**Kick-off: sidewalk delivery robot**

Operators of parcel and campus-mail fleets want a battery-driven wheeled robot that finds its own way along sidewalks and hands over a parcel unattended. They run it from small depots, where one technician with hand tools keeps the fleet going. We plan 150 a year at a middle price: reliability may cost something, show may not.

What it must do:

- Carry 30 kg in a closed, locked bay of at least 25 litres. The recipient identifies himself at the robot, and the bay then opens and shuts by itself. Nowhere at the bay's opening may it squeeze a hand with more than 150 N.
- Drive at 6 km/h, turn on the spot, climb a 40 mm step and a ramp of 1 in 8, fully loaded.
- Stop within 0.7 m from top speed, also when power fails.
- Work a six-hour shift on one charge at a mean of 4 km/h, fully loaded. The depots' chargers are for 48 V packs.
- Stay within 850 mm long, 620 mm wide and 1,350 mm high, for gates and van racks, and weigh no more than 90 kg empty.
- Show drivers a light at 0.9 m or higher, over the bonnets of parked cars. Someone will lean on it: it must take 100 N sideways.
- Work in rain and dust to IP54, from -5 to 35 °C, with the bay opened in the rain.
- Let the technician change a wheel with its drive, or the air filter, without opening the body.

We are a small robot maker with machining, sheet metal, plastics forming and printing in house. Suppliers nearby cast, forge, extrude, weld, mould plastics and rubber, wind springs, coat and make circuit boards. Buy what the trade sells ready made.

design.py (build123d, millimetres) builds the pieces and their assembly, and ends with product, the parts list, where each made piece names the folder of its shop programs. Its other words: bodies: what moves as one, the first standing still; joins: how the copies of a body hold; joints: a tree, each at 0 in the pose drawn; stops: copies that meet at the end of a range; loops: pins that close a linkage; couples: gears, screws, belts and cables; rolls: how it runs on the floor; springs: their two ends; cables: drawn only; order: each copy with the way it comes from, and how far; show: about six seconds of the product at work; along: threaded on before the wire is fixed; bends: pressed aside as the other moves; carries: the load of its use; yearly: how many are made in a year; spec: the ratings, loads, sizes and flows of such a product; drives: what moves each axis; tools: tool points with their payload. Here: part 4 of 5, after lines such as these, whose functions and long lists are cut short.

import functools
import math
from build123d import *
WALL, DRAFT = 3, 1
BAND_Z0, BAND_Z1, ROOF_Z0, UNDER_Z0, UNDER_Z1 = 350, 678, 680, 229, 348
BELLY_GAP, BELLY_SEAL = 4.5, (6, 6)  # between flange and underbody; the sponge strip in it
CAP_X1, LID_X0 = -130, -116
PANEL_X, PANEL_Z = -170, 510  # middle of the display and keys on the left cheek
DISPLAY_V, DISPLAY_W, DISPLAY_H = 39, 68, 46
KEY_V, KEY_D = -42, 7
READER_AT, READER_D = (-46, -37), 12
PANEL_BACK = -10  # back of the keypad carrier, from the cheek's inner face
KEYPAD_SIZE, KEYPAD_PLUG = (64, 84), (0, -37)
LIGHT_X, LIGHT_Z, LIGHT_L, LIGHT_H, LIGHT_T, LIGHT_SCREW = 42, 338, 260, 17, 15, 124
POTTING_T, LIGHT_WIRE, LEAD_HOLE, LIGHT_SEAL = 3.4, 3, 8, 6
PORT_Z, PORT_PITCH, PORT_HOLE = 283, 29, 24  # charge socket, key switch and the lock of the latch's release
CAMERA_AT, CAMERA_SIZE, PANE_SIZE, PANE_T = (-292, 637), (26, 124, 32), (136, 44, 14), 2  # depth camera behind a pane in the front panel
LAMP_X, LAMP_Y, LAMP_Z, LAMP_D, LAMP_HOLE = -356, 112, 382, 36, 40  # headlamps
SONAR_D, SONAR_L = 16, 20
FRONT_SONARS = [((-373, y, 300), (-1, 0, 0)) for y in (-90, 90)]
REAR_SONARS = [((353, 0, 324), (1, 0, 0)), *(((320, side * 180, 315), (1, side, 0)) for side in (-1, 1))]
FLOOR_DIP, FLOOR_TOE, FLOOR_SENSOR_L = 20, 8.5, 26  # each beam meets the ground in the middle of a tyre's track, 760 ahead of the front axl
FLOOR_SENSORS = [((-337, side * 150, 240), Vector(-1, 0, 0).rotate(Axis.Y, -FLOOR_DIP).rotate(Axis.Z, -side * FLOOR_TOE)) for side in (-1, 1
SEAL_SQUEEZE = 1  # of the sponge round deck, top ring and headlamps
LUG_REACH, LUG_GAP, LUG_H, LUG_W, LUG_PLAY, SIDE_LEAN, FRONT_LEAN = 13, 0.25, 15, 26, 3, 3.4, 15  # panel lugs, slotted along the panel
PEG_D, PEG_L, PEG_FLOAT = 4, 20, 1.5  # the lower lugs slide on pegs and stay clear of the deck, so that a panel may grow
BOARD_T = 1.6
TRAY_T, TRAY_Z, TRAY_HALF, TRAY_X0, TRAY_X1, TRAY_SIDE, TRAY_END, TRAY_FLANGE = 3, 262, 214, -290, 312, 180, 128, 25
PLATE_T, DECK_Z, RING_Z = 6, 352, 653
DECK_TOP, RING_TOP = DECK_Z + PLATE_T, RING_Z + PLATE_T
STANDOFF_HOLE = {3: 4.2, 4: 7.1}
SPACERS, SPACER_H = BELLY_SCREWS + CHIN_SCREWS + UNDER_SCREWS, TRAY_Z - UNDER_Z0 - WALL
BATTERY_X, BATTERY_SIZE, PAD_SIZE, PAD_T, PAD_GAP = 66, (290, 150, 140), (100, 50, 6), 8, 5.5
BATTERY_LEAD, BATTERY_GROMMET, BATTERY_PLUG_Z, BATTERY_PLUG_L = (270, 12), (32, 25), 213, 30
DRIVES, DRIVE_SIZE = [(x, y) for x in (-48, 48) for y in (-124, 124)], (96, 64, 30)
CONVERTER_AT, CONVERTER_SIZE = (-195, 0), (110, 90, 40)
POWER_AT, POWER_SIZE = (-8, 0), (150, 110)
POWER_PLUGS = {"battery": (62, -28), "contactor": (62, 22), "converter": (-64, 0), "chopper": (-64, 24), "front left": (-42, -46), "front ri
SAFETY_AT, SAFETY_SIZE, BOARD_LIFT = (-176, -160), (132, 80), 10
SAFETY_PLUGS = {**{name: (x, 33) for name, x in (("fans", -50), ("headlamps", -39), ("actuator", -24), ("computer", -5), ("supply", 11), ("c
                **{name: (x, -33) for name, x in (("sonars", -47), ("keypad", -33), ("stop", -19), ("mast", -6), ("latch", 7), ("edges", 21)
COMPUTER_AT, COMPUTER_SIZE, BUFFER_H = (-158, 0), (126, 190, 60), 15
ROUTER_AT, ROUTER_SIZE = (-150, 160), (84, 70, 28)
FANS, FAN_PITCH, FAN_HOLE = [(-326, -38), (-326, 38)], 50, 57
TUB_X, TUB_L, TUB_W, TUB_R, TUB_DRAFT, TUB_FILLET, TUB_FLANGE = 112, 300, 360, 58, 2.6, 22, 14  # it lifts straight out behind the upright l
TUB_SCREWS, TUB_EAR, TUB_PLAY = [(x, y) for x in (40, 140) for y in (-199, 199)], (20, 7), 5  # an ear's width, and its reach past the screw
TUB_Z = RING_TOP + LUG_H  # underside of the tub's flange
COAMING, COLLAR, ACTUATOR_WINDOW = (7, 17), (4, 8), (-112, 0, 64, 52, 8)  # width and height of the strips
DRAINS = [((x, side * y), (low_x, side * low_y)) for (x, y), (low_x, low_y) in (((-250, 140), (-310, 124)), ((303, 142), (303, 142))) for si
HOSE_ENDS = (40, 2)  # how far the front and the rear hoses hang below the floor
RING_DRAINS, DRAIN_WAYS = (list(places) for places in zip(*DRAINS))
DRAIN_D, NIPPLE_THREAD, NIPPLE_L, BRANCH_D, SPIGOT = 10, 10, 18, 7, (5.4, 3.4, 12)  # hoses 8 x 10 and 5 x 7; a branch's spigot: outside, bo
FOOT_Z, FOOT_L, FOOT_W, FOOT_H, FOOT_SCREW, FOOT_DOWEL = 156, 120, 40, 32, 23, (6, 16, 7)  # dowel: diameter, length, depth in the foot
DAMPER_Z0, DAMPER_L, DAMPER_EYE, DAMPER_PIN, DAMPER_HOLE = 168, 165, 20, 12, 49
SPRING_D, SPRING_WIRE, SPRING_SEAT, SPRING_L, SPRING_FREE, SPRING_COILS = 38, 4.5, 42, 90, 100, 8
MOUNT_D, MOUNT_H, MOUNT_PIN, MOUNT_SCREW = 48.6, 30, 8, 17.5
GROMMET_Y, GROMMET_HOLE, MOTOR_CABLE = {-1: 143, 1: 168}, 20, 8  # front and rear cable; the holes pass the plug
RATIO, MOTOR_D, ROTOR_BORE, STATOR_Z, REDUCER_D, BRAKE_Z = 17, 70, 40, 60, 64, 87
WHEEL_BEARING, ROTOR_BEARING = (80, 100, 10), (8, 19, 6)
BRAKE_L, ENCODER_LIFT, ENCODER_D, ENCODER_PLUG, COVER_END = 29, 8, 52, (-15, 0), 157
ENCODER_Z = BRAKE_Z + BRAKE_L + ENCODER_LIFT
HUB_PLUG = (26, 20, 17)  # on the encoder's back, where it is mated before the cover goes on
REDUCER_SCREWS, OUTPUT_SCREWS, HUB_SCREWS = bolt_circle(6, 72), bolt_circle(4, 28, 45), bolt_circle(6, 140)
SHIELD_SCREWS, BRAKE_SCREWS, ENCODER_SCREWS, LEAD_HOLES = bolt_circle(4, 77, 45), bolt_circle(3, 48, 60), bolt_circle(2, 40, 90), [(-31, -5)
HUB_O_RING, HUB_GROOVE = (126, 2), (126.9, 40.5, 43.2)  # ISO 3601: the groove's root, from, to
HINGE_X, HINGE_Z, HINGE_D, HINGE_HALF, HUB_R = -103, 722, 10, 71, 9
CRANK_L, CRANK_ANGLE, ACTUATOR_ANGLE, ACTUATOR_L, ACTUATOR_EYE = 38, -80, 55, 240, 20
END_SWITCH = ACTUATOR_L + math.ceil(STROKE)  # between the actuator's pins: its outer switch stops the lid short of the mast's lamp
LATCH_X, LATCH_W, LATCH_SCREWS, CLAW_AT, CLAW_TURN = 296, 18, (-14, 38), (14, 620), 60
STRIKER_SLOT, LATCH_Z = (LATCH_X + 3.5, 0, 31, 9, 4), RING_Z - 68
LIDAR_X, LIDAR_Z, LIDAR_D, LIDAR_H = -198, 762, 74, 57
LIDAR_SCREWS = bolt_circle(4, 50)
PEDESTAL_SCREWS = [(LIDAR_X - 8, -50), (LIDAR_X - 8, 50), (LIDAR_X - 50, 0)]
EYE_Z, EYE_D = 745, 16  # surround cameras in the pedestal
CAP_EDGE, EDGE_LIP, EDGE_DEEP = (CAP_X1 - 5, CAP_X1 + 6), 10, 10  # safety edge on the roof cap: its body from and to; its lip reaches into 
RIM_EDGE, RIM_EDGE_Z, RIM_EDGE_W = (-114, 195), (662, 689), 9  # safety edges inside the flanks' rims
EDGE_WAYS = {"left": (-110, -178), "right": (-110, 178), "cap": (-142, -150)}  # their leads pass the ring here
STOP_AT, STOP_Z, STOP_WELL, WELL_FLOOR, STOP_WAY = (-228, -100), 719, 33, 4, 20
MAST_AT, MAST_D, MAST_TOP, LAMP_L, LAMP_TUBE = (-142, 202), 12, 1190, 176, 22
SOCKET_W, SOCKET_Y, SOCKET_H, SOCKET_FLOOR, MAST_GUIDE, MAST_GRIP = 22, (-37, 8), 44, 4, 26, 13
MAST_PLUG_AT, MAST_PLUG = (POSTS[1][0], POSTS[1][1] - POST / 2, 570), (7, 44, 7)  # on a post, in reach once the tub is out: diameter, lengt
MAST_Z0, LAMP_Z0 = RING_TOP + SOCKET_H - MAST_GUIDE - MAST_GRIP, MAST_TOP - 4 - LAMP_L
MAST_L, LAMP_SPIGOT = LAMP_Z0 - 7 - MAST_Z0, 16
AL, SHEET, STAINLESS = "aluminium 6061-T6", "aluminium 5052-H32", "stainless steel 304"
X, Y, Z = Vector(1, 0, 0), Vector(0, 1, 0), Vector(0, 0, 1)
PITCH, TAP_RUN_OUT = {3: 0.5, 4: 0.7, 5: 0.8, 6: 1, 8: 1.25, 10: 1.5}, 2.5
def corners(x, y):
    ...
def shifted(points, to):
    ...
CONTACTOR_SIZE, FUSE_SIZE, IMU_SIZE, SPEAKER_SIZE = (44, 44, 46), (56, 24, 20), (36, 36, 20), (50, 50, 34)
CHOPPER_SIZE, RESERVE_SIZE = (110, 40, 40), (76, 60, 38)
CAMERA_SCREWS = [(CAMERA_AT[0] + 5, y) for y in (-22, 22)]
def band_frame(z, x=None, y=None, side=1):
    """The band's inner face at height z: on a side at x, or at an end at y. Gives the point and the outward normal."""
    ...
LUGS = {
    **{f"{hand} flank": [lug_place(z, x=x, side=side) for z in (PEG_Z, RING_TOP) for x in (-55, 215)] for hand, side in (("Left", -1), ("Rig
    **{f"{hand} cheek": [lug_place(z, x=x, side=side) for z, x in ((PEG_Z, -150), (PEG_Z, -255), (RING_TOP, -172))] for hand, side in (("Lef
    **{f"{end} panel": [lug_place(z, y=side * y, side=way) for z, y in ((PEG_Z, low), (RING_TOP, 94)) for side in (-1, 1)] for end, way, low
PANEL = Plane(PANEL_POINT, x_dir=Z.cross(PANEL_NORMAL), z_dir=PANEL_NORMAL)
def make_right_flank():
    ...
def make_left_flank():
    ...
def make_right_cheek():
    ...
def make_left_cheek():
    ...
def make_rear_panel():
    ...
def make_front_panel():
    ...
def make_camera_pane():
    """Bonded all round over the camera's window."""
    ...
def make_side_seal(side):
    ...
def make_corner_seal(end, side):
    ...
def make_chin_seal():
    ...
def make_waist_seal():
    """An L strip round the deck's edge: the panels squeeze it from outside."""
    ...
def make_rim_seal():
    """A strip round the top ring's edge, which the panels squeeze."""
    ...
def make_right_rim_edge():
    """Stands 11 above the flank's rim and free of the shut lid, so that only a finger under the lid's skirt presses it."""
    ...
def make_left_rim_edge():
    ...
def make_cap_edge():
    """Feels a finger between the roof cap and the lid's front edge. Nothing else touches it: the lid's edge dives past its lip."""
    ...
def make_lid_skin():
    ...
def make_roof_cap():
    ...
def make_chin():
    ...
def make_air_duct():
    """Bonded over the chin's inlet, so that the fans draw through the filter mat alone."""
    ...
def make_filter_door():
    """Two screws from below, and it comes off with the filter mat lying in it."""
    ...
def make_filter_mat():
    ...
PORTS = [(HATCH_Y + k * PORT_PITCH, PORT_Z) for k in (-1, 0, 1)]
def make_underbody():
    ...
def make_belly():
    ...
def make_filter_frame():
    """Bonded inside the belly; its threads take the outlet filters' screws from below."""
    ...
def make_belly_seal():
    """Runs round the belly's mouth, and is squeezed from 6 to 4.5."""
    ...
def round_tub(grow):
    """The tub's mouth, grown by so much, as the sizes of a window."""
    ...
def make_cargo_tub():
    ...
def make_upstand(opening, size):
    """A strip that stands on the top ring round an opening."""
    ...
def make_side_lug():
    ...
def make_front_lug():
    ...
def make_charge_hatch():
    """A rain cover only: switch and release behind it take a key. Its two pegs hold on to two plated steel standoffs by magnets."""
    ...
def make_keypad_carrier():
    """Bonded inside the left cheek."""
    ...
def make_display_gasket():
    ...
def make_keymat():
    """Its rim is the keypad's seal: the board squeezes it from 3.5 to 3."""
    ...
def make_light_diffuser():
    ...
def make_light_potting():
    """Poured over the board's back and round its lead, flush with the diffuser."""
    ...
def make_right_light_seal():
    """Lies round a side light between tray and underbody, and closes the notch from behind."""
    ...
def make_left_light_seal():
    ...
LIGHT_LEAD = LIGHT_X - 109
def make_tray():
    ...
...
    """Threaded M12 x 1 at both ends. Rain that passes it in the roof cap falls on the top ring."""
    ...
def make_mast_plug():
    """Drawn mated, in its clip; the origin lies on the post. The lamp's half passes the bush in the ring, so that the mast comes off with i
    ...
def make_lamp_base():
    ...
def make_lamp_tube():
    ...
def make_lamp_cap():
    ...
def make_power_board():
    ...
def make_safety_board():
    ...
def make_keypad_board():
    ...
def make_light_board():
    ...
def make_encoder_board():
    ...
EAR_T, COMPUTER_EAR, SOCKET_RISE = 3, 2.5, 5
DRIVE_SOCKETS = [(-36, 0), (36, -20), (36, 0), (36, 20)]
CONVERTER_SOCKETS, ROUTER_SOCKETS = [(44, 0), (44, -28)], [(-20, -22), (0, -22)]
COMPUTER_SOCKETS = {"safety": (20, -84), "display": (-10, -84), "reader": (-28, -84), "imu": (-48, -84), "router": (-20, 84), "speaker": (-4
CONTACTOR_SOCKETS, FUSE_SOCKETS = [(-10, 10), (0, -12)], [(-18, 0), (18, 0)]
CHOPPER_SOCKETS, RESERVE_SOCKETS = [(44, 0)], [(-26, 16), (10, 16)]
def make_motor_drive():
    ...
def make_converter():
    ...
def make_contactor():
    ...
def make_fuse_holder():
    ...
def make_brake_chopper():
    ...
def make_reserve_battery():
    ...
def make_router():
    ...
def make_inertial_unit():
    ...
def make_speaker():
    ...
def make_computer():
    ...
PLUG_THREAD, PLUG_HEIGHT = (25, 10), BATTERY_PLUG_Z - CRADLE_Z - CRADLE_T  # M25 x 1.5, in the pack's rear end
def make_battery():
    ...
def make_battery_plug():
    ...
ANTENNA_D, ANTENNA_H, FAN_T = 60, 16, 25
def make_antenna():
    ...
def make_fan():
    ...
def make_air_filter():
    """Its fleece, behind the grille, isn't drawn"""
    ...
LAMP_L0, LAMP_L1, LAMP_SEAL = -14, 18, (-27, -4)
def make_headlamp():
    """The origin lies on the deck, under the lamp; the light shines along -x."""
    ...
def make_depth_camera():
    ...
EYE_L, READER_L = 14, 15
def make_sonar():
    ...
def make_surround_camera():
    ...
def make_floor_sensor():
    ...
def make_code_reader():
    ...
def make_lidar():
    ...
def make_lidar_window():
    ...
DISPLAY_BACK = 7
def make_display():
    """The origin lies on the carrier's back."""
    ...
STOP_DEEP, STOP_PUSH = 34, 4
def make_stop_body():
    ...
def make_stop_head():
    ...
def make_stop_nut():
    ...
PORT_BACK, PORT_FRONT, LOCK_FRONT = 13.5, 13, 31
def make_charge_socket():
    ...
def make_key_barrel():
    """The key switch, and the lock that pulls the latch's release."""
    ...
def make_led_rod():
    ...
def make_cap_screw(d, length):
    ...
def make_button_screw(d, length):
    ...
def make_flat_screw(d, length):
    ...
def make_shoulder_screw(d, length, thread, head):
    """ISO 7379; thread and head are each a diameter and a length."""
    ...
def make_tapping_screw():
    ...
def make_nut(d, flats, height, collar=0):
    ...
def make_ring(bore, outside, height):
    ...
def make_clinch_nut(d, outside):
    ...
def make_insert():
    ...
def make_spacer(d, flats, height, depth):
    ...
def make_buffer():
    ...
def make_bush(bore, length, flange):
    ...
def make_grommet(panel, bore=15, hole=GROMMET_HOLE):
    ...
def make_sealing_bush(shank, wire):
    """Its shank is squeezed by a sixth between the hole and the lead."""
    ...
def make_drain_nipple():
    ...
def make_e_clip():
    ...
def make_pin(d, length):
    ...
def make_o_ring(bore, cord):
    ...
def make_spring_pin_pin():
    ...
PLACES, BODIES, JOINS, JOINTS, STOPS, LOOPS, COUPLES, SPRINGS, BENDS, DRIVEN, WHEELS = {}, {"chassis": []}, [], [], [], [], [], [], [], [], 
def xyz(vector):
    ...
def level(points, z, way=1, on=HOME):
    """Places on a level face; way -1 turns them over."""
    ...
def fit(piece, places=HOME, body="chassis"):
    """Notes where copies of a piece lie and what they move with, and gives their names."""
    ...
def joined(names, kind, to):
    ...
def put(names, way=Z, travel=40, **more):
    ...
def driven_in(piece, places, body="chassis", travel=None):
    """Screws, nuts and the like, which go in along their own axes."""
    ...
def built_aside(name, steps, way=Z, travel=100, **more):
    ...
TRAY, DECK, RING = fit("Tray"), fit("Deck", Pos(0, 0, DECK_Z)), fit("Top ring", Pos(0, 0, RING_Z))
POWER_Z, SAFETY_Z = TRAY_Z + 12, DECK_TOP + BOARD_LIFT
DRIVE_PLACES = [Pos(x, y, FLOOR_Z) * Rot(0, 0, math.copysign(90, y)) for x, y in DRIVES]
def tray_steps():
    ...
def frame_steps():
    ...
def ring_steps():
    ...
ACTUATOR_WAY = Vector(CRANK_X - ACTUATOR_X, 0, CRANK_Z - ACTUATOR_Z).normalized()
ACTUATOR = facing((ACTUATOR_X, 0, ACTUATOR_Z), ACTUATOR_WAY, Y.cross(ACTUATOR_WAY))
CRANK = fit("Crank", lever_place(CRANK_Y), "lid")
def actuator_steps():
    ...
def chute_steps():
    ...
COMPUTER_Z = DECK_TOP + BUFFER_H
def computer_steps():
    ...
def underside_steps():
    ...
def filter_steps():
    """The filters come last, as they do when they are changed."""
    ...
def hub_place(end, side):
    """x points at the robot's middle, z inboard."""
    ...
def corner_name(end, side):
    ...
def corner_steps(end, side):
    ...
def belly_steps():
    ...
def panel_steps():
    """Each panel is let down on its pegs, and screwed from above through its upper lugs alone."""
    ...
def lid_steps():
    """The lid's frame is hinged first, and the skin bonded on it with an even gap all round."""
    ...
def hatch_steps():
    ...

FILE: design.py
def roof_steps():
    cap, pedestal, base, tube = fit("Roof cap"), fit("Lidar pedestal"), fit("Lamp base", Pos(*MAST_AT, LAMP_Z0)), fit("Lamp tube", Pos(*MAST_AT, LAMP_Z0))
    lidar = Pos(LIDAR_X, 0, LIDAR_Z)
    eyes = [put(joined(fit("Surround camera", eye.offset(4).location), "glue", pedestal), eye.z_dir, 20) for eye in EYES]
    return [*built_aside("roof", [{"put": pedestal}, put(fit("Lidar", lidar) + fit("Lidar window", lidar)), driven_in("Cap screw M3x10", level(LIDAR_SCREWS, -4, -1, lidar)), *eyes,
                                  put(joined(cap, "glue", pedestal), -Z, 60), put(joined(fit("Cap edge"), "glue", cap), X, 10)]),
            driven_in("Cap screw M4x35", level(PEDESTAL_SCREWS, PEDESTAL_SEAT)),
            put(fit("Mast", Pos(*MAST_AT, MAST_Z0)), Z, 90), put(base), put(joined(fit("LED rod", Pos(*MAST_AT, LAMP_Z0 - 4)), "glue", base)), put(joined(tube, "glue", base), Z, 190),
            put(joined(fit("Lamp cap", Pos(*MAST_AT, LAMP_Z0 + LAMP_L)), "glue", tube)),
            *hatch_steps()]


ORDER = [*tray_steps(), *frame_steps(), *ring_steps(), *actuator_steps(), *underside_steps(), *(step for end, side in corners(1, 1) for step in corner_steps(end, side)),
         *computer_steps(), *chute_steps(), *belly_steps(), *panel_steps(), *lid_steps(), *roof_steps(), *filter_steps()]


# ================================================================ Harness
# Leads are tied to posts and window edges every 100 mm; the ties aren't drawn

def run(d, points, body="chassis"):
    """A way through corner points, each rounded to four diameters where there is room."""
    points = [Vector(p) for p in points]
    legs = [b - a for a, b in zip(points, points[1:])]
    room = [leg.length * (0.98 if k in (0, len(legs) - 1) else 0.49) for k, leg in enumerate(legs)]
    way = [(points[0], legs[0])]
    for k, (corner, a, b) in enumerate(zip(points[1:], legs, legs[1:])):
        back = min(4 * d * math.tan(math.radians(a.get_angle(b)) / 2), room[k], room[k + 1])
        way += [(corner - a.normalized() * back, a), (corner + b.normalized() * back, b)]
    return [[body, xyz(p), xyz(heading.normalized())] for p, heading in [*way, (points[-1], legs[-1])]]


def cable(d, *points, body="chassis", first=(), then=()):
    return {"d": d, "finish": "black rubber", "through": [*first, *run(d, points, body), *then]}


def over(point, z):
    return point[0], point[1], z


def arch(d, start, z, *via):
    """Up from one plug, across at height z, and down into another."""
    return cable(d, start, over(start, z), *((*p, z) for p in via[:-1]), over(via[-1], z), via[-1])


def sockets(place, size, at):
    return [tuple((place * Pos(x, y, size[2] + SOCKET_RISE)).position) for x, y in at]


def plugs(at, z, named):
    return {name: (at[0] + x, at[1] + y, z) for name, (x, y) in named.items()}


POWER, SAFETY = plugs(POWER_AT, POWER_Z + BOARD_T, POWER_PLUGS), plugs(SAFETY_AT, SAFETY_Z + BOARD_T, SAFETY_PLUGS)
COMPUTER = plugs(COMPUTER_AT, COMPUTER_Z + COMPUTER_SIZE[2] + SOCKET_RISE, COMPUTER_SOCKETS)
DRIVE = dict(zip(corners(1, 1), (sockets(place, DRIVE_SIZE, DRIVE_SOCKETS) for place in DRIVE_PLACES)))


def socket(piece, size, at=((0, 0),)):
    return sockets(PLACES[piece][0], size, at)


CHARGE_PORT, KEY_PORT, RELEASE_PORT = ((TRAY_X1 - TRAY_T - PORT_BACK, *at) for at in PORTS)
MAINS, FEED = 9, 6  # two cores of 6 and of 2.5 mm2


def power_cables():
    def from_battery(d, x, y, z, *points):
        """Out of the battery's plug and up through the tray's grommet."""
        way = (BATTERY_LEAD[0] + x, BATTERY_LEAD[1] + y)
        return cable(d, (BATTERY_X + BATTERY_SIZE[0] / 2 + BATTERY_PLUG_L, y, BATTERY_PLUG_Z), (*way, BATTERY_PLUG_Z), (*way, z), *points)

    def below_deck(d, plug, high, way, low, end):
        return cable(d, SAFETY[plug], over(SAFETY[plug], high), (*way, high), (*way, low), over(end, low), end)

    contacts, coil = socket("Contactor", CONTACTOR_SIZE, CONTACTOR_SOCKETS)
    fuse, (feed, rail) = socket("Fuse holder", FUSE_SIZE, FUSE_SOCKETS), socket("Converter", CONVERTER_SIZE, CONVERTER_SOCKETS)
    reserve, push = socket("Reserve battery", RESERVE_SIZE, RESERVE_SOCKETS)
    cables = [from_battery(MAINS, 3, 0, 330, over(fuse[1], 330), fuse[1]), arch(MAINS, fuse[0], 330, POWER["battery"]), arch(MAINS, POWER["contactor"], 345, contacts),
              arch(5, POWER["converter"], 334, feed), arch(5, POWER["chopper"], 334, *socket("Brake chopper", CHOPPER_SIZE, CHOPPER_SOCKETS)),
              *(from_battery(d, -6, y, PORT_Z, (BATTERY_LEAD[0] - 6, port[1], PORT_Z), port) for d, y, port in ((4, -6, CHARGE_PORT), (2.5, 6, KEY_PORT))),
              cable(3, KEY_PORT, (282, KEY_PORT[1], PORT_Z), (282, KEY_PORT[1], 325), over(push, 325), push),
              cable(5, rail, over(rail, 332), (-76, -70, 332), (-76, -118, 420), over(SAFETY["supply"], 420), SAFETY["supply"]),
              below_deck(3, "contactor", 405, (-82, -124), 338, coil), below_deck(3, "reserve", 388, (-78, -141), 342, reserve), below_deck(4, "drives", 395, (-68, -132), 316, DRIVE[-1, -1][1])]
    cables += [arch(4, DRIVE[a][3], 316, DRIVE[b][1]) for a, b in (((-1, -1), (1, -1)), ((1, -1), (1, 1)), ((1, 1), (-1, 1)))]
    return cables + [arch(FEED, POWER[corner_name(*corner)], 322, at[0]) for corner, at in DRIVE.items()]


def wheel_cables(end, side):
    """A hybrid cable runs from the drive to the plug on the cover. Inside, the socket's lead has a loop of slack, so that the hub plug is mated with the cover held beside it."""
    strut, hub, grommet, plug = f"{corner_name(end, side)} strut", hub_place(end, side), (0, side * GROMMET_Y[end]), DRIVE[end, side][2]
    mouth, middle, face = Plane(hub * OUTLET.offset(DRIVE_PLUG_L).location), ENCODER_Z + BOARD_T + HUB_PLUG[2] / 2, HUB_PLUG[0] / 2

    def inside(d, *points):
        return cable(d, *((hub * Pos(p)).position for p in points), body=strut)

    def lead(d, y, z, way, low, *last):
        return inside(d, (-face, y, z), (*way, z), (*way, low), *last)

    return [cable(MOTOR_CABLE, (*grommet, UNDER_Z0 - 2.5), (*grommet, 338), over(plug, 338), plug, first=[[strut, xyz(mouth.origin), xyz(mouth.z_dir)]]),
            inside(4, OUTLET.offset(-SOCKET_BACK).origin, (18, 0, 149), (-20, 0, 150), (-20, 25, 147), (20, 25, 137), (28, 4, middle - 2), (face, 4, middle - 2)),
            *(lead(d, way[1], middle + 2, way, STATOR_Z + 16.2) for d, way in zip((4.2, 2.5), LEAD_HOLES)),
            lead(1.5, -8, middle - 3, (-29, -16), BRAKE_Z + 19, (-24.5, -13.5, BRAKE_Z + 19)),
            lead(2.5, 0, middle - 3, (-32, 0), ENCODER_Z - 2, (ENCODER_PLUG[0] - 3, 0, ENCODER_Z - 2))]


def sensor_cables():
    """Sonars and floor sensors share one bus."""
    def into(sensor, length):
        at, way = Vector(sensor[0]), Vector(sensor[1]).normalized()
        return at - way * (length + 14), at - way * length

    start, cables = (SAFETY["sonars"], over(SAFETY["sonars"], 402)), []
    for (x, y), sonar, sensor in zip(SONAR_WAYS, FRONT_SONARS, FLOOR_SENSORS):
        cables += [cable(2.5, *start, (x - 2, y, 402), (x - 2, y, 315), *into(sonar, SONAR_L)),
                   cable(2.5, *start, (x + 2, y, 402), (x + 2, y, 320), (x + 8, 0.9 * sensor[0][1], 285), *into(sensor, FLOOR_SENSOR_L))]
    middle = into(REAR_SONARS[0], SONAR_L)
    cables.append(cable(3, *start[:1], over(SAFETY["sonars"], 446), (-130, -186, 446), (240, -186, 446), (REAR_WAY[0], -90, 410), (*REAR_WAY, 410), (*REAR_WAY, 334), *middle))
    return cables + [cable(2.5, *middle[::-1], (middle[0].X, 0.735 * sonar[0][1], 320), (286, 0.735 * sonar[0][1], 317), *into(sonar, SONAR_L)) for sonar in REAR_SONARS[1:]]


def safety_cables():
    def lead(d, plug, z, *points, **more):
        return cable(d, SAFETY[plug], over(SAFETY[plug], z), *points, **more)

    def on_panel(v, depth):
        return PANEL.from_local_coords((0, v, PANEL_BACK - depth))

    motor, back, keys = ACTUATOR * Pos(-38, 0, 104), LAMP_X + LAMP_L1, KEY_V + KEYPAD_PLUG[1]
    cables = [lead(2, "fans", 410, (x, y, 410), (x, y, DECK_TOP + FAN_T)) for x, y in FANS]
    cables += [lead(3, "headlamps", 422, (-285, -LAMP_Y, 422), (-305, -LAMP_Y, LAMP_Z), (back, -LAMP_Y, LAMP_Z)),
               lead(3, "headlamps", 430, (-275, -90, 430), (-285, LAMP_Y, 430), (-305, LAMP_Y, LAMP_Z), (back, LAMP_Y, LAMP_Z))]
    for hand, side, low in (("left", -1, [(-150, -178, 430)]), ("right", 1, [(-100, -130, 500), (-100, 130, 500)])):
        way, tail = EDGE_WAYS[hand], band_frame(TUB_Z, x=EDGE_WAYS[hand][0], side=side)[0] - Y * side * RIM_EDGE_W
        cables.append(lead(2, "edges", 430, *low, (*way, 560), (*way, TUB_Z), tail))
    cables.append(lead(2, "edges", 440, (*EDGE_WAYS["cap"], 520), (*EDGE_WAYS["cap"], 705), (CAP_EDGE[0] + 3, EDGE_WAYS["cap"][1], 715), (CAP_EDGE[0] + 3, EDGE_WAYS["cap"][1], 722.5)))
    joiner, half = Vector(MAST_PLUG_AT) - Y * MAST_PLUG[2], Z * MAST_PLUG[1] / 2
    return cables + [
        lead(LIGHT_WIRE, "left light", 392, (-82, -150, 392), (-82, -150, LIGHT_Z), (LIGHT_LEAD, -180, LIGHT_Z), (LIGHT_LEAD, -TRAY_HALF - POTTING_T, LIGHT_Z)),
        lead(LIGHT_WIRE, "right light", 385, (-72, -152, 385), (-72, -152, 344), (LIGHT_LEAD, 150, 344), (LIGHT_LEAD, 185, LIGHT_Z), (LIGHT_LEAD, TRAY_HALF + POTTING_T, LIGHT_Z)),
        lead(4, "actuator", 590, (-194, -70, 626), (-190, -30, 626), then=[["actuator", xyz(motor.position), xyz(-ACTUATOR_WAY)]]),
        arch(5, SAFETY["computer"], 470, COMPUTER["safety"]),
        lead(3, "keypad", 400, on_panel(keys, 34), on_panel(keys, BOARD_T)),
        lead(3, "stop", 420, (-200, -150, 520), (*STOP_AT, 610), (*STOP_AT, STOP_Z - STOP_DEEP)),
        lead(3, "mast", 440, (-105, -130, 490), (-105, 130, 490), over(tuple(joiner), 510), joiner - half),
        cable(3, joiner + half, over(tuple(joiner), 612), (*MAST_AT, 626), (*MAST_AT, LAMP_Z0 - 4)),
        lead(3, "latch", 430, (-130, -180, 440), (240, -180, 440), (274, -100, 440), (274, 0, 440), (LATCH_X, 0, 500), (LATCH_X, 0, LATCH_Z))]


def computer_cables():
    def lead(d, plug, z, *points):
        return cable(d, COMPUTER[plug], over(COMPUTER[plug], z), *points)

    def behind(u, v, *depths):
        return [PANEL.from_local_coords((u, v, -depth)) for depth in depths]

    data, aerial = socket("Router", ROUTER_SIZE, ROUTER_SOCKETS)
    side = (CAMERA_AT[0] + 3, CAMERA_SIZE[1] / 2, CAMERA_AT[1])
    cables = [arch(3, COMPUTER["imu"], 462, *socket("Inertial unit", IMU_SIZE)), arch(3, COMPUTER["speaker"], 462, *socket("Speaker", SPEAKER_SIZE)), arch(5, COMPUTER["router"], 470, data),
              lead(4, "display", PANEL_Z + DISPLAY_V, *behind(0, DISPLAY_V, 60, DISPLAY_BACK - PANEL_BACK)), lead(3, "reader", PANEL_Z + READER_AT[1], *behind(*READER_AT, 50, READER_L - 0.5)),
              lead(4, "camera", 520, (side[0], 105, 590), (side[0], 105, side[2]), side),
              lead(5, "lidar", 530, (LIDAR_X, 70, 615), (LIDAR_X, 3, 630), (LIDAR_X, 3, LIDAR_Z)),
              cable(3, aerial, over(aerial, 430), (*ANTENNA_AT, 560), (*ANTENNA_AT, RING_TOP))]
    for eye in EYES:
        x, y = LIDAR_X - 10 + 4 * eye.z_dir.X, 9 + 4 * eye.z_dir.Y
        cables.append(lead(2, "eyes", 540, (x, y + 50, 622), (x, y, 636), (x, y, EYE_Z), eye.origin - eye.z_dir * 24, eye.origin + eye.z_dir * (4 - EYE_L)))
    return cables


def hoses():
    """Four drain the top ring through the floor. The drip chute and the latch each join one by a tee, which isn't drawn"""
    mains = [cable(DRAIN_D, (*high, RING_Z - NIPPLE_L), (*high, 600), (*low, 440), (*low, UNDER_Z0 - HOSE_ENDS[low[0] > 0])) for high, low in DRAINS]
    spout, latch = CHUTE_SPOUT.offset(SPIGOT[2]).origin, (LATCH_X, CLAW_AT[0])
    return [*mains, cable(BRANCH_D, spout, spout - X * 30, (-304, -100, 445), (*DRAIN_WAYS[0], 425)),
            cable(BRANCH_D, (*latch, LATCH_Z - SPIGOT[2]), (*latch, 545), (314, 36, 515), (314, 100, 480), (*DRAIN_WAYS[3], 440))]


# The Bowden cable opens the latch without power, when the key is turned in the release lock.
RELEASE_CABLE = cable(4, (LATCH_X, 30, LATCH_Z), (LATCH_X, 30, 540), (*CORD_WAY, 400), (*CORD_WAY, PORT_Z), RELEASE_PORT)
CABLES = [*hoses(), RELEASE_CABLE, *power_cables(), *(lead for corner in corners(1, 1) for lead in wheel_cables(*corner)), *safety_cables(), *sensor_cables(), *computer_cables()]


def copies(piece, shape):
    return [place * shape for place in PLACES[piece]]


if __name__ == "__main__":
    assembly = Compound(children=[
        *copies("Tray", make_tray()),  # Tray
        *copies("Deck", make_deck()),  # Deck
        *copies("Top ring", make_top_ring()),  # Top ring
        *copies("Crank", make_crank()),  # Crank
        *copies("Clinch nut M5", make_clinch_nut(5, 8.7)),  # Clinch nut M5
        *copies("Clinch nut M4", make_clinch_nut(4, 7.9)),  # Clinch nut M4
        *copies("Standoff M3x12", make_ring(3, STANDOFF_HOLE[3], 12)),  # Standoff M3x12
        *copies("Skin spacer", make_spacer(4, 7, SPACER_H, 12)),  # Skin spacer
        *copies("Standoff M4x25", make_ring(4, STANDOFF_HOLE[4], 25)),  # Standoff M4x25
        *copies("Guide block", make_guide_block()),  # Guide block
        *copies("Ball bush", make_ball_bush()),  # Ball bush
        *copies("Bush sleeve", make_bush_sleeve()),  # Bush sleeve
        *copies("Wiper", make_wiper()),  # Wiper
        *copies("Motor grommet", make_grommet(TRAY_T, MOTOR_CABLE)),  # Motor grommet
        *copies("Grommet", make_grommet(TRAY_T, *BATTERY_GROMMET[::-1])),  # Grommet
        *copies("Battery pad", make_battery_pad()),  # Battery pad
        *copies("Light board", make_light_board()),  # Light board
        *copies("Light diffuser", make_light_diffuser()),  # Light diffuser
        *copies("Light potting", make_light_potting()),  # Light potting
        *copies("Tray grommet", make_sealing_bush(TRAY_T - 0.8, LIGHT_WIRE)),  # Tray grommet
        *copies("Left light seal", make_left_light_seal()),  # Left light seal
        *copies("Right light seal", make_right_light_seal()),  # Right light seal
        *copies("Charge socket", make_charge_socket()),  # Charge socket
        *copies("Panel nut", make_nut(20, 23, 2)),  # Panel nut
        *copies("Main switch", make_key_barrel()),  # Main switch
        *copies("Release lock", make_key_barrel()),  # Release lock
        *copies("Converter", make_converter()),  # Converter
        *copies("Contactor", make_contactor()),  # Contactor
        *copies("Fuse holder", make_fuse_holder()),  # Fuse holder
        *copies("Brake chopper", make_brake_chopper()),  # Brake chopper
        *copies("Reserve battery", make_reserve_battery()),  # Reserve battery
        *copies("Motor drive", make_motor_drive()),  # Motor drive
        *copies("Power board", make_power_board()),  # Power board
        *copies("Post", make_post()),  # Post
        *copies("Front post", make_front_post()),  # Front post
        *copies("Panel peg", make_pin(PEG_D, PEG_L)),  # Panel peg
        *copies("Waist seal", make_waist_seal()),  # Waist seal
        *copies("Router", make_router()),  # Router
        *copies("Inertial unit", make_inertial_unit()),  # Inertial unit
        *copies("Speaker", make_speaker()),  # Speaker
        *copies("Plate grommet", make_grommet(PLATE_T)),  # Plate grommet
        *copies("Cable bush", make_bush(8, 7, 15)),  # Cable bush
        *copies("Headlamp", make_headlamp()),  # Headlamp
        *copies("Air filter", make_air_filter()),  # Air filter
        *copies("Fan", make_fan()),  # Fan
        *copies("Mast plug", make_mast_plug()),  # Mast plug
        *copies("Tub seal", make_upstand(round_tub(TUB_PLAY + 0.5), COAMING)),  # Tub seal
        *copies("Window collar", make_upstand(ACTUATOR_WINDOW, COLLAR)),  # Window collar
        *copies("Slot collar", make_upstand(STRIKER_SLOT, COLLAR)),  # Slot collar
        *copies("Ring grommet", make_sealing_bush(PLATE_T, 2)),  # Ring grommet
        *copies("Drain nipple", make_drain_nipple()),  # Drain nipple
        *copies("Tub spacer", make_spacer(4, 7, LUG_H, 11)),  # Tub spacer
        *copies("Roof column", make_roof_column()),  # Roof column
        *copies("Latch case", make_latch_case()),  # Latch case
        *copies("Latch claw", make_latch_claw()),  # Latch claw
        *copies("Stop body", make_stop_body()),  # Stop body
        *copies("Stop head", make_stop_head()),  # Stop head
        *copies("Hinge block", make_hinge_block()),  # Hinge block
        *copies("Hinge bush", make_bush(HINGE_D, 10, 18)),  # Hinge bush
        *copies("Depth camera", make_depth_camera()),  # Depth camera
        *copies("Mast socket", make_mast_socket()),  # Mast socket
        *copies("Antenna", make_antenna()),  # Antenna
        *copies("Insert", make_insert()),  # Insert
        *copies("Stop nut", make_stop_nut()),  # Stop nut
        *copies("Actuator housing", make_actuator_housing()),  # Actuator housing
        *copies("Actuator rod", make_actuator_rod()),  # Actuator rod
        *copies("Actuator pin", make_actuator_pin()),  # Actuator pin
        *copies("E-clip", make_e_clip()),  # E-clip
        *copies("Shoulder screw", make_shoulder_screw(10, ACTUATOR_EYE, (8, 13), (16, 7))),  # Shoulder screw
        *copies("Drip chute", make_drip_chute()),  # Drip chute
        *copies("Chin", make_chin()),  # Chin
        *copies("Air duct", make_air_duct()),  # Air duct

        *copies("Filter door", make_filter_door()),  # Filter door
        *copies("Filter mat", make_filter_mat()),  # Filter mat
        *copies("Chin seal", make_chin_seal()),  # Chin seal
        *copies("Sonar", make_sonar()),  # Sonar
        *copies("Floor sensor", make_floor_sensor()),  # Floor sensor
        *copies("Underbody", make_underbody()),  # Underbody
        *copies("Damper body", make_damper_body()),  # Damper body
        *copies("Damper rod", make_damper_rod()),  # Damper rod
        *copies("Bump rubber", make_bump_rubber()),  # Bump rubber
        *copies("Damper mount", make_damper_mount()),  # Damper mount
        *copies("Spring", make_spring()),  # Spring
        *copies("Damper dowel", make_pin(MOUNT_PIN, 40)),  # Damper dowel
        *copies("Spring collar", make_spring_collar()),  # Spring collar
        *copies("Motor housing", make_motor_housing()),  # Motor housing
        *copies("Rotor shaft", make_rotor_shaft()),  # Rotor shaft
        *copies("End shield", make_end_shield()),  # End shield
        *copies("Inner hub", make_inner_hub()),  # Inner hub
        *copies("Outer hub", make_outer_hub()),  # Outer hub
        *copies("Drive cover", make_drive_cover()),  # Drive cover
        *copies("Stator stack", make_stator_stack()),  # Stator stack
        *copies("Stator windings", make_stator_windings()),  # Stator windings
        *copies("Motor rotor", make_motor_rotor()),  # Motor rotor
        *copies("Reducer case", make_reducer_case()),  # Reducer case
        *copies("Reducer input", make_reducer_input()),  # Reducer input
        *copies("Reducer output", make_reducer_output()),  # Reducer output
        *copies("Tyre", make_tyre()),  # Tyre
        *copies("Wheel carrier", make_wheel_carrier()),  # Wheel carrier
        *copies("Seal ring", make_seal_ring()),  # Seal ring
        *copies("Bearing spacer", make_bearing_spacer()),  # Bearing spacer
        *copies("Drive plate", make_drive_plate()),  # Drive plate
        *copies("Hub plug", make_hub_plug()),  # Hub plug
        *copies("O-ring", make_o_ring(*O_RING)),  # O-ring
        *copies("Hub O-ring", make_o_ring(*HUB_O_RING)),  # Hub O-ring
        *copies("Rotor bearing inner ring", make_bearing_ring(ROTOR_BEARING, outer=False)),  # Rotor bearing inner ring
        *copies("Rotor bearing outer ring", make_bearing_ring(ROTOR_BEARING, outer=True)),  # Rotor bearing outer ring
        *copies("Key", make_key()),  # Key
        *copies("Brake body", make_brake_body()),  # Brake body
        *copies("Brake disc", make_brake_disc()),  # Brake disc
        *copies("Encoder magnet", make_pin(6, 2.5)),  # Encoder magnet
        *copies("Wheel bearing inner ring", make_bearing_ring(WHEEL_BEARING, outer=False)),  # Wheel bearing inner ring
        *copies("Wheel bearing outer ring", make_bearing_ring(WHEEL_BEARING, outer=True)),  # Wheel bearing outer ring
        *copies("Shaft seal", make_shaft_seal()),  # Shaft seal
        *copies("Wheel face", make_wheel_face()),  # Wheel face
        *copies("Encoder board", make_encoder_board()),  # Encoder board
        *copies("Tapping screw", make_tapping_screw()),  # Tapping screw
        *copies("Encoder spacer", make_spacer(3, 5.5, ENCODER_LIFT, 6)),  # Encoder spacer
        *copies("Drive socket", make_drive_socket()),  # Drive socket
        *copies("Socket nut", make_nut(16, 19, NUT_T)),  # Socket nut
        *copies("Drive plug", make_drive_plug()),  # Drive plug
        *copies("Strut foot", make_strut_foot()),  # Strut foot
        *copies("Foot dowel", make_pin(*FOOT_DOWEL[:2])),  # Foot dowel
        *copies("Guide rod", make_guide_rod()),  # Guide rod
        *copies("Damper pin", make_shoulder_screw(DAMPER_PIN, FOOT_W, (10, 16), (18, 9))),  # Damper pin
        *copies("Buffer", make_buffer()),  # Buffer
        *copies("Computer", make_computer()),  # Computer
        *copies("Hex standoff", make_spacer(3, 5.5, BOARD_LIFT, 6)),  # Hex standoff
        *copies("Safety board", make_safety_board()),  # Safety board
        *copies("Battery cradle", make_battery_cradle()),  # Battery cradle
        *copies("Battery", make_battery()),  # Battery
        *copies("Battery plug", make_battery_plug()),  # Battery plug
        *copies("Belly", make_belly()),  # Belly
        *copies("Belly seal", make_belly_seal()),  # Belly seal
        *copies("Belly washer", make_ring(4.3, 8, BELLY_GAP)),  # Belly washer
        *copies("Filter frame", make_filter_frame()),  # Filter frame
        *copies("Left flank", make_left_flank()),  # Left flank
        *copies("Side lug", make_side_lug()),  # Side lug
        *copies("Right flank", make_right_flank()),  # Right flank
        *copies("Left cheek", make_left_cheek()),  # Left cheek
        *copies("Keypad carrier", make_keypad_carrier()),  # Keypad carrier
        *copies("Display gasket", make_display_gasket()),  # Display gasket
        *copies("Display", make_display()),  # Display
        *copies("Keymat", make_keymat()),  # Keymat
        *copies("Keypad board", make_keypad_board()),  # Keypad board
        *copies("Code reader", make_code_reader()),  # Code reader
        *copies("Right cheek", make_right_cheek()),  # Right cheek
        *copies("Front panel", make_front_panel()),  # Front panel
        *copies("Front lug", make_front_lug()),  # Front lug
        *copies("Rear panel", make_rear_panel()),  # Rear panel
        *copies("Camera pane", make_camera_pane()),  # Camera pane
        *copies("Front left seal", make_corner_seal(-1, -1)),  # Front left seal
        *copies("Front right seal", make_corner_seal(-1, 1)),  # Front right seal
        *copies("Rear left seal", make_corner_seal(1, -1)),  # Rear left seal
        *copies("Rear right seal", make_corner_seal(1, 1)),  # Rear right seal
        *copies("Left side seal", make_side_seal(-1)),  # Left side seal
        *copies("Right side seal", make_side_seal(1)),  # Right side seal
        *copies("Lamp seal", make_ring(LAMP_D - 2 * SEAL_SQUEEZE, LAMP_HOLE + 1, LAMP_SEAL[1] - LAMP_SEAL[0])),  # Lamp seal
        *copies("Rim seal", make_rim_seal()),  # Rim seal
        *copies("Left rim edge", make_left_rim_edge()),  # Left rim edge
        *copies("Right rim edge", make_right_rim_edge()),  # Right rim edge
        *copies("Cargo tub", make_cargo_tub()),  # Cargo tub
        *copies("Lid liner", make_lid_liner()),  # Lid liner
        *copies("Lid skin", make_lid_skin()),  # Lid skin
        *copies("Hinge shaft", make_hinge_shaft()),  # Hinge shaft
        *copies("Hinge guide", make_hinge_guide()),  # Hinge guide
        *copies("Front rib", make_front_rib()),  # Front rib
        *copies("Rear rib", make_rear_rib()),  # Rear rib
        *copies("Striker", make_striker()),  # Striker
        *copies("Lid gasket", make_lid_gasket()),  # Lid gasket
        *copies("Spring pin", make_spring_pin_pin()),  # Spring pin
        *copies("Roof cap", make_roof_cap()),  # Roof cap
        *copies("Cap edge", make_cap_edge()),  # Cap edge
        *copies("Lidar pedestal", make_lidar_pedestal()),  # Lidar pedestal
        *copies("Lamp base", make_lamp_base()),  # Lamp base
        *copies("Lamp tube", make_lamp_tube()),  # Lamp tube
        *copies("Surround camera", make_surround_camera()),  # Surround camera
        *copies("Lidar", make_lidar()),  # Lidar
        *copies("Lidar window", make_lidar_window()),  # Lidar window
        *copies("Mast", make_mast()),  # Mast
        *copies("LED rod", make_led_rod()),  # LED rod
        *copies("Lamp cap", make_lamp_cap()),  # Lamp cap
        *copies("Charge hatch", make_charge_hatch()),  # Charge hatch
        *copies("Magnet", make_pin(6, 2.5)),  # Magnet
        *copies("Button screw M4x12", make_button_screw(4, 12)),  # Button screw M4x12
        *copies("Button screw M4x16", make_button_screw(4, 16)),  # Button screw M4x16
        *copies("Button screw M5x12", make_button_screw(5, 12)),  # Button screw M5x12
        *copies("Cap screw M3x6", make_cap_screw(3, 6)),  # Cap screw M3x6
        *copies("Cap screw M3x10", make_cap_screw(3, 10)),  # Cap screw M3x10
        *copies("Cap screw M3x12", make_cap_screw(3, 12)),  # Cap screw M3x12
        *copies("Cap screw M3x35", make_cap_screw(3, 35)),  # Cap screw M3x35
        *copies("Cap screw M4x6", make_cap_screw(4, 6)),  # Cap screw M4x6
        *copies("Cap screw M4x8", make_cap_screw(4, 8)),  # Cap screw M4x8
        *copies("Cap screw M4x10", make_cap_screw(4, 10)),  # Cap screw M4x10
        *copies("Cap screw M4x12", make_cap_screw(4, 12)),  # Cap screw M4x12
        *copies("Cap screw M4x16", make_cap_screw(4, 16)),  # Cap screw M4x16
        *copies("Cap screw M4x20", make_cap_screw(4, 20)),  # Cap screw M4x20
        *copies("Cap screw M4x30", make_cap_screw(4, 30)),  # Cap screw M4x30
        *copies("Cap screw M4x35", make_cap_screw(4, 35)),  # Cap screw M4x35
        *copies("Cap screw M5x8", make_cap_screw(5, 8)),  # Cap screw M5x8
        *copies("Cap screw M5x12", make_cap_screw(5, 12)),  # Cap screw M5x12
        *copies("Cap screw M5x16", make_cap_screw(5, 16)),  # Cap screw M5x16
        *copies("Cap screw M5x35", make_cap_screw(5, 35)),  # Cap screw M5x35
        *copies("Cap screw M6x16", make_cap_screw(6, 16)),  # Cap screw M6x16
        *copies("Cap screw M6x20", make_cap_screw(6, 20)),  # Cap screw M6x20
        *copies("Cap screw M6x30", make_cap_screw(6, 30)),  # Cap screw M6x30
        *copies("Cap screw M8x60", make_cap_screw(8, 60)),  # Cap screw M8x60
        *copies("Flat screw M4x10", make_flat_screw(4, 10)),  # Flat screw M4x10
        *copies("Flat screw M5x12", make_flat_screw(5, 12)),  # Flat screw M5x12
        *copies("Flat screw M6x14", make_flat_screw(6, 14)),  # Flat screw M6x14
        *copies("Flat screw M6x20", make_flat_screw(6, 20)),  # Flat screw M6x20
        *copies("Flat screw M8x20", make_flat_screw(8, 20)),  # Flat screw M8x20
    ])

WHITE, DARK, BLACK, GREY, ANODISED = "#f2f0e4 plastic", "#14161f paint", "#151515 plastic", "dark grey plastic", "#18181a anodised"
MOTOR, REDUCER = "frameless brushless motor, stator 70, rotor bore 40, 48 V 7.2 A, 0.75 N m, 2.1 peak, Hall sensors", "planetary reducer 17:1, two stages, 64 x 34, flange output, 35 N m peak"
BRAKE, WHEEL_RINGS = "spring-applied brake 1 N m, 24 V, bore 8, 56 x 29, with two M3 holes in its back", "thin section bearing 80 x 100 x 10, radial, 61816-2RZ/C4, sealed without contact, 13 kN"
DAMPER, LATCH = "oil damper with spring seat, bump rubber and locking collar, 165 between eyes, 36 stroke", "servo-driven rotary latch, IP67, 24 V 12 W gear motor, draws 100 N, holds 500 N, with face seal, drain, position switch and release lever"
LINEAR, LIDAR = f"linear actuator 24 V 1.5 A, IP66, 300 N, 20 mm/s, 60 stroke, with end switches (the outer set to {END_SWITCH} between pins), position sensor and a holding brake that slips at 400 N", "spinning lidar, 16 channels, 12 to 32 V, 8 W"
STOP = "latching mushroom stop button for a 16 mm hole, 2 NC, 24 V 3 A, IP65"
SEAM_SEAL, STRIP = "self-adhesive T profile 12 x 4 of EPDM sponge, cut to length", "self-adhesive strip {} x {} of EPDM sponge, cut to length"
SAFETY_EDGE = "self-adhesive safety edge {} x {}, hollow EPDM profile with switching chamber and 8k2 end resistor, switches at 20 N within 2 mm, made up to length"
CONNECTOR = "keyed hybrid {} M16 x 1.5, IP67, 3 contacts of 20 A and 12 of 2 A"
SCREW_STANDARDS = {"Cap screw": "ISO4762", "Button screw": "ISO7380", "Flat screw": "ISO10642", "Standoff": "STANDOFF", "Clinch nut": "CLINCH"}


def made(material, finish, *pieces, **more):
    return {piece: {"folder": piece.lower().replace(" ", "_"), "material": material, "finish": finish, **more} for piece in pieces}


def bought(name, material, finish, grams, **more):
    return {"bought": name, "material": material, "finish": finish, "grams": grams, **more}


def thread(male, d, pitch, z0, z1, at=((0, 0),)):
    return [{"male": male, "d": d, "pitch": pitch, "from": xyz((x, y, z0)), "to": xyz((x, y, z1))} for x, y in at]


product = {
    "name": "Sidewalk delivery robot",
    "yearly": 150,
    "pieces": {
        **made("ASA", WHITE, *LUGS, "Wheel face"),
        **made("ASA", DARK, "Lid skin", "Roof cap"),
        **made("ASA", BLACK, "Chin", "Underbody", "Belly"),
        **made("ABS", "light grey plastic", "Cargo tub"),
        **made("ASA", GREY, "Side lug"),
        **made("PA6-GF30", BLACK, "Drive cover"),
        **made("PA12", GREY, "Front lug", "Keypad carrier", "Roof column", "Front rib", "Rear rib", "Drip chute", "Air duct"),
        **made("PA12", BLACK, "Lidar pedestal", "Filter door"),
        **made("PA12", "#c9c4b0 plastic", "Charge hatch"),
        **made("silicone", "#c9b79a plastic", "Keymat"),
        **made("acrylic", "white plastic", "Light diffuser"),
        **made("acrylic", "clear", "Camera pane"),
        **made("PC", "white plastic", "Lamp tube"),
        **made("rubber", "black rubber", "Tyre"),
        **made("foam", "black foam", "Lid gasket", "Battery pad", "Display gasket"),
        **made(SHEET, "aluminium", "Tray", "Battery cradle", "Deck", "Top ring", "Lid liner", "Filter frame"),
        **made(AL, "aluminium", "Post", "Front post", "Bearing spacer", "Bush sleeve", "Damper mount", "Hinge block", "Lamp cap"),
        **made(AL, ANODISED, "Wheel carrier", "Strut foot", "Guide block", "Motor housing", "Inner hub", "Outer hub"),
        **made(AL, "aluminium", "Mast socket", threads=thread(False, MAST_D, 1, SOCKET_H - MAST_GUIDE, SOCKET_FLOOR)),
        **made("aluminium 7075-T6", "aluminium", "Mast", threads=thread(True, MAST_D, 1, 0, MAST_GRIP + 1) + thread(True, MAST_D, 1, MAST_L, MAST_L - MAST_GRIP - 1)),
        **made(AL, "aluminium", "Lamp base", threads=thread(False, MAST_D, 1, -20, -5)),
        **made("stainless steel 303", "stainless steel", "Actuator pin"),
        **made("hardened shaft steel", "chrome", "Guide rod"),
        **made("stainless steel 420", "stainless steel", "Seal ring"),
        **made("alloy steel 42CrMo4", "zinc steel", "Hinge shaft"),  # bar as sold quenched and tempered, 900 MPa yield
        **made(STAINLESS, "stainless steel", "Hinge guide", "Crank", "Striker", "Drive plate"),
        **made("steel C45", "steel", "Rotor shaft", "End shield"),
        **made("spring steel", "black paint", "Spring"),
        **made("FR4", "green", "Power board", "Safety board", "Keypad board", "Light board", "Encoder board"),
        "Stator stack": bought(MOTOR, "electrical steel", "steel", 89.2),
        "Stator windings": bought(MOTOR, "copper", "copper", 102.9),
        "Motor rotor": bought(MOTOR, "steel with magnets", "nickel", 71.6),
        "Reducer case": bought(REDUCER, "steel", "steel", 470),
        "Reducer input": bought(REDUCER, "steel", "steel", 12),
        "Reducer output": bought(REDUCER, "steel", "steel", 190, threads=thread(False, 5, 0.8, 10, 22, OUTPUT_SCREWS)),
        "Brake body": bought(BRAKE, "steel", "zinc steel", 305, threads=thread(False, 3, 0.5, BRAKE_L, BRAKE_L - 8, ENCODER_SCREWS)),
        "Brake disc": bought(BRAKE, "steel with lining", "dark grey", 25),
        "Wheel bearing inner ring": bought(WHEEL_RINGS, "bearing steel", "steel", 82),
        "Wheel bearing outer ring": bought(WHEEL_RINGS, "bearing steel", "steel", 70),
        "Rotor bearing inner ring": {"bought": "BEARING 698"},
        "Rotor bearing outer ring": {"bought": "BEARING 698"},
        "Shaft seal": bought("radial shaft seal 85 x 100 x 9, NBR", "rubber NBR", "black rubber", 28),
        "Key": bought("parallel key DIN6885 A 2 x 2 x 8, steel C45", "steel C45", "steel", 0.24),
        "Magnet": {"bought": "MAGNET 6x2.5"},
        "Encoder magnet": bought("disc magnet 6 x 2.5, magnetised across its diameter", "neodymium", "nickel", 0.53),
        "Drive socket": bought(CONNECTOR.format("panel socket") + ", for rear mounting, with 150 of lead", "brass", "nickel", 22, threads=thread(True, 16, 1.5, 0, SOCKET_FRONT)),
        "Socket nut": bought("panel nut M16 x 1.5, 19 across flats", "brass", "nickel", 2.8, threads=thread(False, 16, 1.5, 0, NUT_T)),
        "Drive plug": bought(CONNECTOR.format("cable plug") + ", moulded on a chain cable of 8", "pa6", BLACK, 18, threads=thread(False, 16, 1.5, NUT_T + 2, SOCKET_FRONT)),
        "Encoder spacer": bought("brass board spacer M3, 8 high, with 6 mm stud", "brass", "brass", 1.8,
                                 threads=thread(True, 3, 0.5, 0, -6) + thread(False, 3, 0.5, ENCODER_LIFT, ENCODER_LIFT - 6)),
        "Damper body": bought(DAMPER, "aluminium", ANODISED, 130, threads=thread(True, 28, 1.5, SPRING_SEAT + SPRING_L - 10, DAMPER_L - 14)),
        "Spring collar": bought(DAMPER, "aluminium", ANODISED, 13, threads=thread(False, 28, 1.5, 0, 7)),
        "Damper rod": bought(DAMPER, "steel", "blackened steel", 110),
        "Bump rubber": bought(DAMPER, "polyurethane rubber, 85 Shore A", "black rubber", 7.5),
        "Damper dowel": {"bought": "ISO2338 8x40"},
        "Foot dowel": {"bought": "ISO2338 6x16"},
        "Panel peg": {"bought": "ISO2338 4x20"},
        "Ball bush": bought("self-aligning linear ball bearing 20 x 32 x 45, greased, 4000 N, 4400 N static", "bearing steel in a plastic cage", "dark grey", 70),
        "Wiper": bought("rod wiper 20 x 28 x 5 in a steel case, NBR", "rubber NBR", "black rubber", 4),
        "Damper pin": bought("shoulder screw 12 x 40, M10, ISO 7379, stainless", "stainless steel", "stainless steel", 60, threads=thread(True, 10, 1.5, -2.8, -16)),
        "Hub plug": bought("latching hybrid plug and socket, 3 contacts of 25 A and 12 of 2 A", "pa6", BLACK, 12),
        "Hinge bush": bought("flanged plain bush 10 x 12 x 10, flange 18, plastic", "filled pa6", GREY, 0.71),
        "Cable bush": bought("flanged plain bush 8 x 10 x 7, flange 15, plastic", "filled pa6", GREY, 0.4),
        "Actuator housing": bought(LINEAR, "aluminium", "aluminium", 750),
        "Actuator rod": bought(LINEAR, "stainless steel", "stainless steel", 150),
        "Latch case": bought(LATCH, "zinc steel", "zinc steel", 300, threads=thread(False, 4, 0.7, RING_Z, RING_Z - 8, [(0, y) for y in LATCH_SCREWS])),
        "Latch claw": bought(LATCH, "stainless steel", "stainless steel", 20),
        "Battery": bought("lithium-ion battery pack 48 V 40 Ah, 60 A, sealed to IP67, with protection board, guarded charge input, switch input, thermistor and an M25 socket", "cells in an aluminium case", "blue paint", 13600,
                          threads=[{"male": False, "d": PLUG_THREAD[0], "pitch": 1.5, "from": [BATTERY_SIZE[0] / 2, 0, PLUG_HEIGHT], "to": [BATTERY_SIZE[0] / 2 - PLUG_THREAD[1] - 2, 0, PLUG_HEIGHT]}]),
        "Battery plug": bought("keyed battery plug with M25 x 1.5 coupling, 2 contacts of 70 A and 4 of 10 A, IP67", "pa6", BLACK, 45, threads=thread(True, PLUG_THREAD[0], 1.5, 0, -PLUG_THREAD[1])),
        "Reserve battery": bought("lithium-ion reserve battery 24 V 1.5 Ah, with charger, protection board, fuse and thermistor", "cells in a plastic case", BLACK, 300),
        "Brake chopper": bought("shunt regulator 56 V, 150 W, 1500 W for 1 s, with resistor, fuse and thermal switch", "aluminium", "aluminium", 280),
        "Motor drive": bought("brushless servo drive 48 V, 10 A, 25 A peak, CAN, Hall and encoder inputs, bus current limit, 24 V logic supply, brake terminals", "aluminium", ANODISED, 280),
        "Converter": bought("DC converter 48 V to 24 V, 360 W, with fused output", "aluminium", "aluminium", 750),
        "Contactor": bought("DC contactor 48 V 100 A with switched precharge, 24 V 4 W coil", "pa6", BLACK, 190),
        "Fuse holder": bought("MIDI fuse 58 V 60 A in a covered holder", "pa6", BLACK, 50),
        "Computer": bought("fanless computer for robots, 24 V 60 W, CAN, USB, Ethernet and camera inputs", "aluminium", "dark grey paint", 2400),
        "Router": bought("mobile router with RTK satellite receiver, powered over Ethernet, 6 W", "aluminium", "grey paint", 240),
        "Antenna": bought("satellite and mobile antenna, adhesive puck 60 mm", "abs", BLACK, 70),
        "Inertial unit": bought("inertial unit, USB, 5 V 0.5 W", "aluminium", "orange paint", 45),
        "Speaker": bought("weatherproof speaker with microphone, USB, 5 V 3 W", "abs", BLACK, 110),
        "Fan": bought("DC fan 60 square, 25 deep, 24 V 2 W, 38 m3/h", "pbt", BLACK, 64),
        "Headlamp": bought("LED headlamp 36 mm, 24 V 5 W", "aluminium", "white plastic", 70),
        "Depth camera": bought("stereo depth camera, USB, 5 V 3.5 W", "aluminium", BLACK, 116, threads=thread(False, 4, 0.7, CAMERA_SIZE[2] / 2, CAMERA_SIZE[2] / 2 - 8, shifted(CAMERA_SCREWS, (-CAMERA_AT[0], 0)))),
        "Sonar": bought("ultrasonic sensor 16 mm, 24 V 0.3 W, bus output", "pbt", BLACK, 12),
        "Floor sensor": bought("laser time-of-flight sensor 16 mm, 2 degree beam, 2 m, 24 V 0.5 W, bus output", "pbt", BLACK, 14),
        "Surround camera": bought("wide-angle camera module 16 mm, 5 V 1 W", "aluminium", BLACK, 8),
        "Code reader": bought("code reader module 12 mm, USB, 5 V 1 W", "aluminium", BLACK, 6),
        "Lidar": bought(LIDAR, "aluminium", "#1c1c20 paint", 400, threads=thread(False, 3, 0.5, 0, 8, LIDAR_SCREWS)),
        "Lidar window": bought(LIDAR, "pc", "chrome", 25),
        "Display": bought("colour LCD 3.2 inch behind a PC lens, USB, 5 V 1 W", "pc", "#55dcf0 plastic", 60),
        "LED rod": bought("LED rod lamp 11 x 172, 24 V 3 W, white", "pc", "white plastic", 18),
        "Stop body": bought(STOP, "pa6", BLACK, 10, threads=thread(True, 16, 1, -9.5, -0.5)),
        "Stop head": bought(STOP, "pa6", "red plastic", 6),
        "Stop nut": bought(STOP, "pa6", "grey plastic", 1.5, threads=thread(False, 16, 1, 0, 4)),
        "Charge socket": bought("keyed push-pull panel socket M20 x 1, 3 pins, 250 V 10 A, for a plug of 22 x 60", "zinc alloy", "nickel", 20, threads=thread(True, 20, 1, 0, PORT_FRONT)),
        "Main switch": bought("sealed key switch M20 x 1, push - off - run, 2 poles, 60 V 3 A", "stainless steel", "stainless steel", 55, threads=thread(True, 20, 1, 0, LOCK_FRONT)),
        "Release lock": bought("sealed cylinder lock M20 x 1 that pulls a Bowden cable, keyed like the switch", "stainless steel", "stainless steel", 60, threads=thread(True, 20, 1, 0, LOCK_FRONT)),
        "Panel nut": bought("panel nut M20 x 1, 23 across flats", "brass", "nickel", 2.4, threads=thread(False, 20, 1, 0, 2)),
        "Buffer": bought("rubber buffer mount 15 x 15 M4, stud 10 mm and tapped hole", "steel plates on natural rubber", "black rubber", 7.6,
                         threads=thread(True, 4, 0.7, 0, -10) + thread(False, 4, 0.7, BUFFER_H, BUFFER_H - 4)),
        "Hex standoff": bought("brass board spacer M3, 10 high, with 6 mm stud", "brass", "brass", 2.23,
                               threads=thread(True, 3, 0.5, 0, -6) + thread(False, 3, 0.5, BOARD_LIFT, BOARD_LIFT - 6)),
        "Skin spacer": bought("steel hexagon spacer M4, 30 high, with 6 mm stud, zinc plated", "steel", "zinc steel", 9.4,
                              threads=thread(True, 4, 0.7, 0, -6) + thread(False, 4, 0.7, SPACER_H, SPACER_H - 12)),
        "Tub spacer": bought("stainless hexagon spacer M4, 15 high, with 6 mm stud", "stainless steel", "stainless steel", 4.4,
                             threads=thread(True, 4, 0.7, 0, -6) + thread(False, 4, 0.7, LUG_H, LUG_H - 11)),
        "Air filter": bought("filter grille for a 60 mm fan, with fleece, IP54", "abs", BLACK, 8),
        "Filter mat": bought("washable air filter mat of open-cell foam, 45 ppi, 10 thick, cut to size", "foam", "black foam", 2),
        "Drain nipple": bought("hose nipple M10, for a hose of 8", "brass", "nickel", 7, threads=thread(True, NIPPLE_THREAD, PITCH[NIPPLE_THREAD], 0, -PLATE_T)),
        "Mast plug": bought("keyed round plug and socket, 2 poles, 7 across, in an adhesive clip", "pa6", BLACK, 4),
        "Light potting": bought("polyurethane potting resin", "polyurethane resin", "white plastic", 10),
        "Belly washer": bought("spacer 4.3 x 8 x 4.5, nylon", "pa6", BLACK, 0.1),
        **{f"{where} seal": bought(SEAM_SEAL, "foam EPDM", "black foam", grams) for where, grams in (("Front left", 4), ("Front right", 4), ("Rear left", 4), ("Rear right", 4), ("Left side", 4), ("Right side", 4), ("Chin", 7))},
        "Waist seal": bought("self-adhesive L profile 8 x 11 of EPDM sponge, cut to length", "foam EPDM", "black foam", 60),
        "Lamp seal": bought("sleeve of EPDM sponge, for a tube of 36 in a hole of 40, 23 long", "foam EPDM", "black foam", 4),
        **{piece: bought(STRIP.format(*size), "foam EPDM", "black foam", grams) for piece, size, grams in (
            ("Rim seal", (3, PLATE_T), 7), ("Window collar", COLLAR, 1), ("Slot collar", COLLAR, 0.5), ("Belly seal", BELLY_SEAL, 6),
            ("Left light seal", (LIGHT_SEAL, LIGHT_T), 4), ("Right light seal", (LIGHT_SEAL, LIGHT_T), 4))},
        "Tub seal": bought("self-adhesive hollow D profile {} x {} of EPDM, cut to length".format(*COAMING), "rubber EPDM", "black rubber", 55),
        **{f"{hand} rim edge": bought(SAFETY_EDGE.format(RIM_EDGE_W, RIM_EDGE_Z[1] - RIM_EDGE_Z[0]), "rubber EPDM", "black rubber", 50) for hand in ("Left", "Right")},
        "Cap edge": bought(SAFETY_EDGE.format(CAP_X1 + EDGE_LIP - CAP_EDGE[0], EDGE_DEEP), "rubber EPDM", DARK.replace("paint", "plastic"), 40),
        "Grommet": bought("open cable grommet, hole 32, bore 25, flange 35, panel 3", "rubber", "black rubber", 4, flexible=True),
        "Motor grommet": bought("split cable grommet, hole 20, for a cable of 8, flange 23, panel 3", "rubber EPDM", "black rubber", 3, flexible=True),
        "Plate grommet": bought("open cable grommet, hole 20, bore 15, flange 23, panel 6", "rubber", "black rubber", 2.5, flexible=True),
        "Ring grommet": bought("push-in sealing grommet, hole 8, for a cable of 2, flange 11, panel 6", "rubber EPDM", "black rubber", 0.6),
        "Tray grommet": bought("push-in sealing grommet, hole 8, for a cable of 3, flange 11, panel 3", "rubber EPDM", "black rubber", 0.4),
        "Shoulder screw": bought("shoulder screw 10 x 20, M8, ISO 7379, 12.9", "alloy steel 12.9", "blackened steel", 26.6, threads=thread(True, 8, 1.25, -2.8, -13)),
        "Spring pin": bought("slotted spring pin ISO 8752 4 x 16, heavy duty, 11.24 kN", "spring steel", "blackened steel", 0.933),
        "E-clip": {"bought": "DIN6799 8"},
        "Insert": {"bought": "INSERT M4x8"},
        "Tapping screw": {"bought": "TAPPING 2.9x9.5"},
        "O-ring": {"bought": "ORING 83x2"},
        "Hub O-ring": {"bought": "ORING 126x2"},
        **{piece: {"bought": piece.replace(kind, standard)} for kind, standard in SCREW_STANDARDS.items() for piece in PLACES if piece.startswith(kind)}},
    "bodies": BODIES,
    "joins": JOINS,
    "joints": JOINTS,
    "stops": STOPS,
    "loops": LOOPS,
    "couples": COUPLES,
    "springs": SPRINGS,
    "bends": BENDS,
    "rolls": {"along": [-1, 0, 0], "wheels": WHEELS},
    "drives": DRIVEN,
    "tools": [{"on": "Cargo tub-1", "at": [TUB_X, 0, DECK_TOP + WALL], "payload_kg": 30}],
    "carries": [{"on": ["Cargo tub-1"], "newtons": 300}],
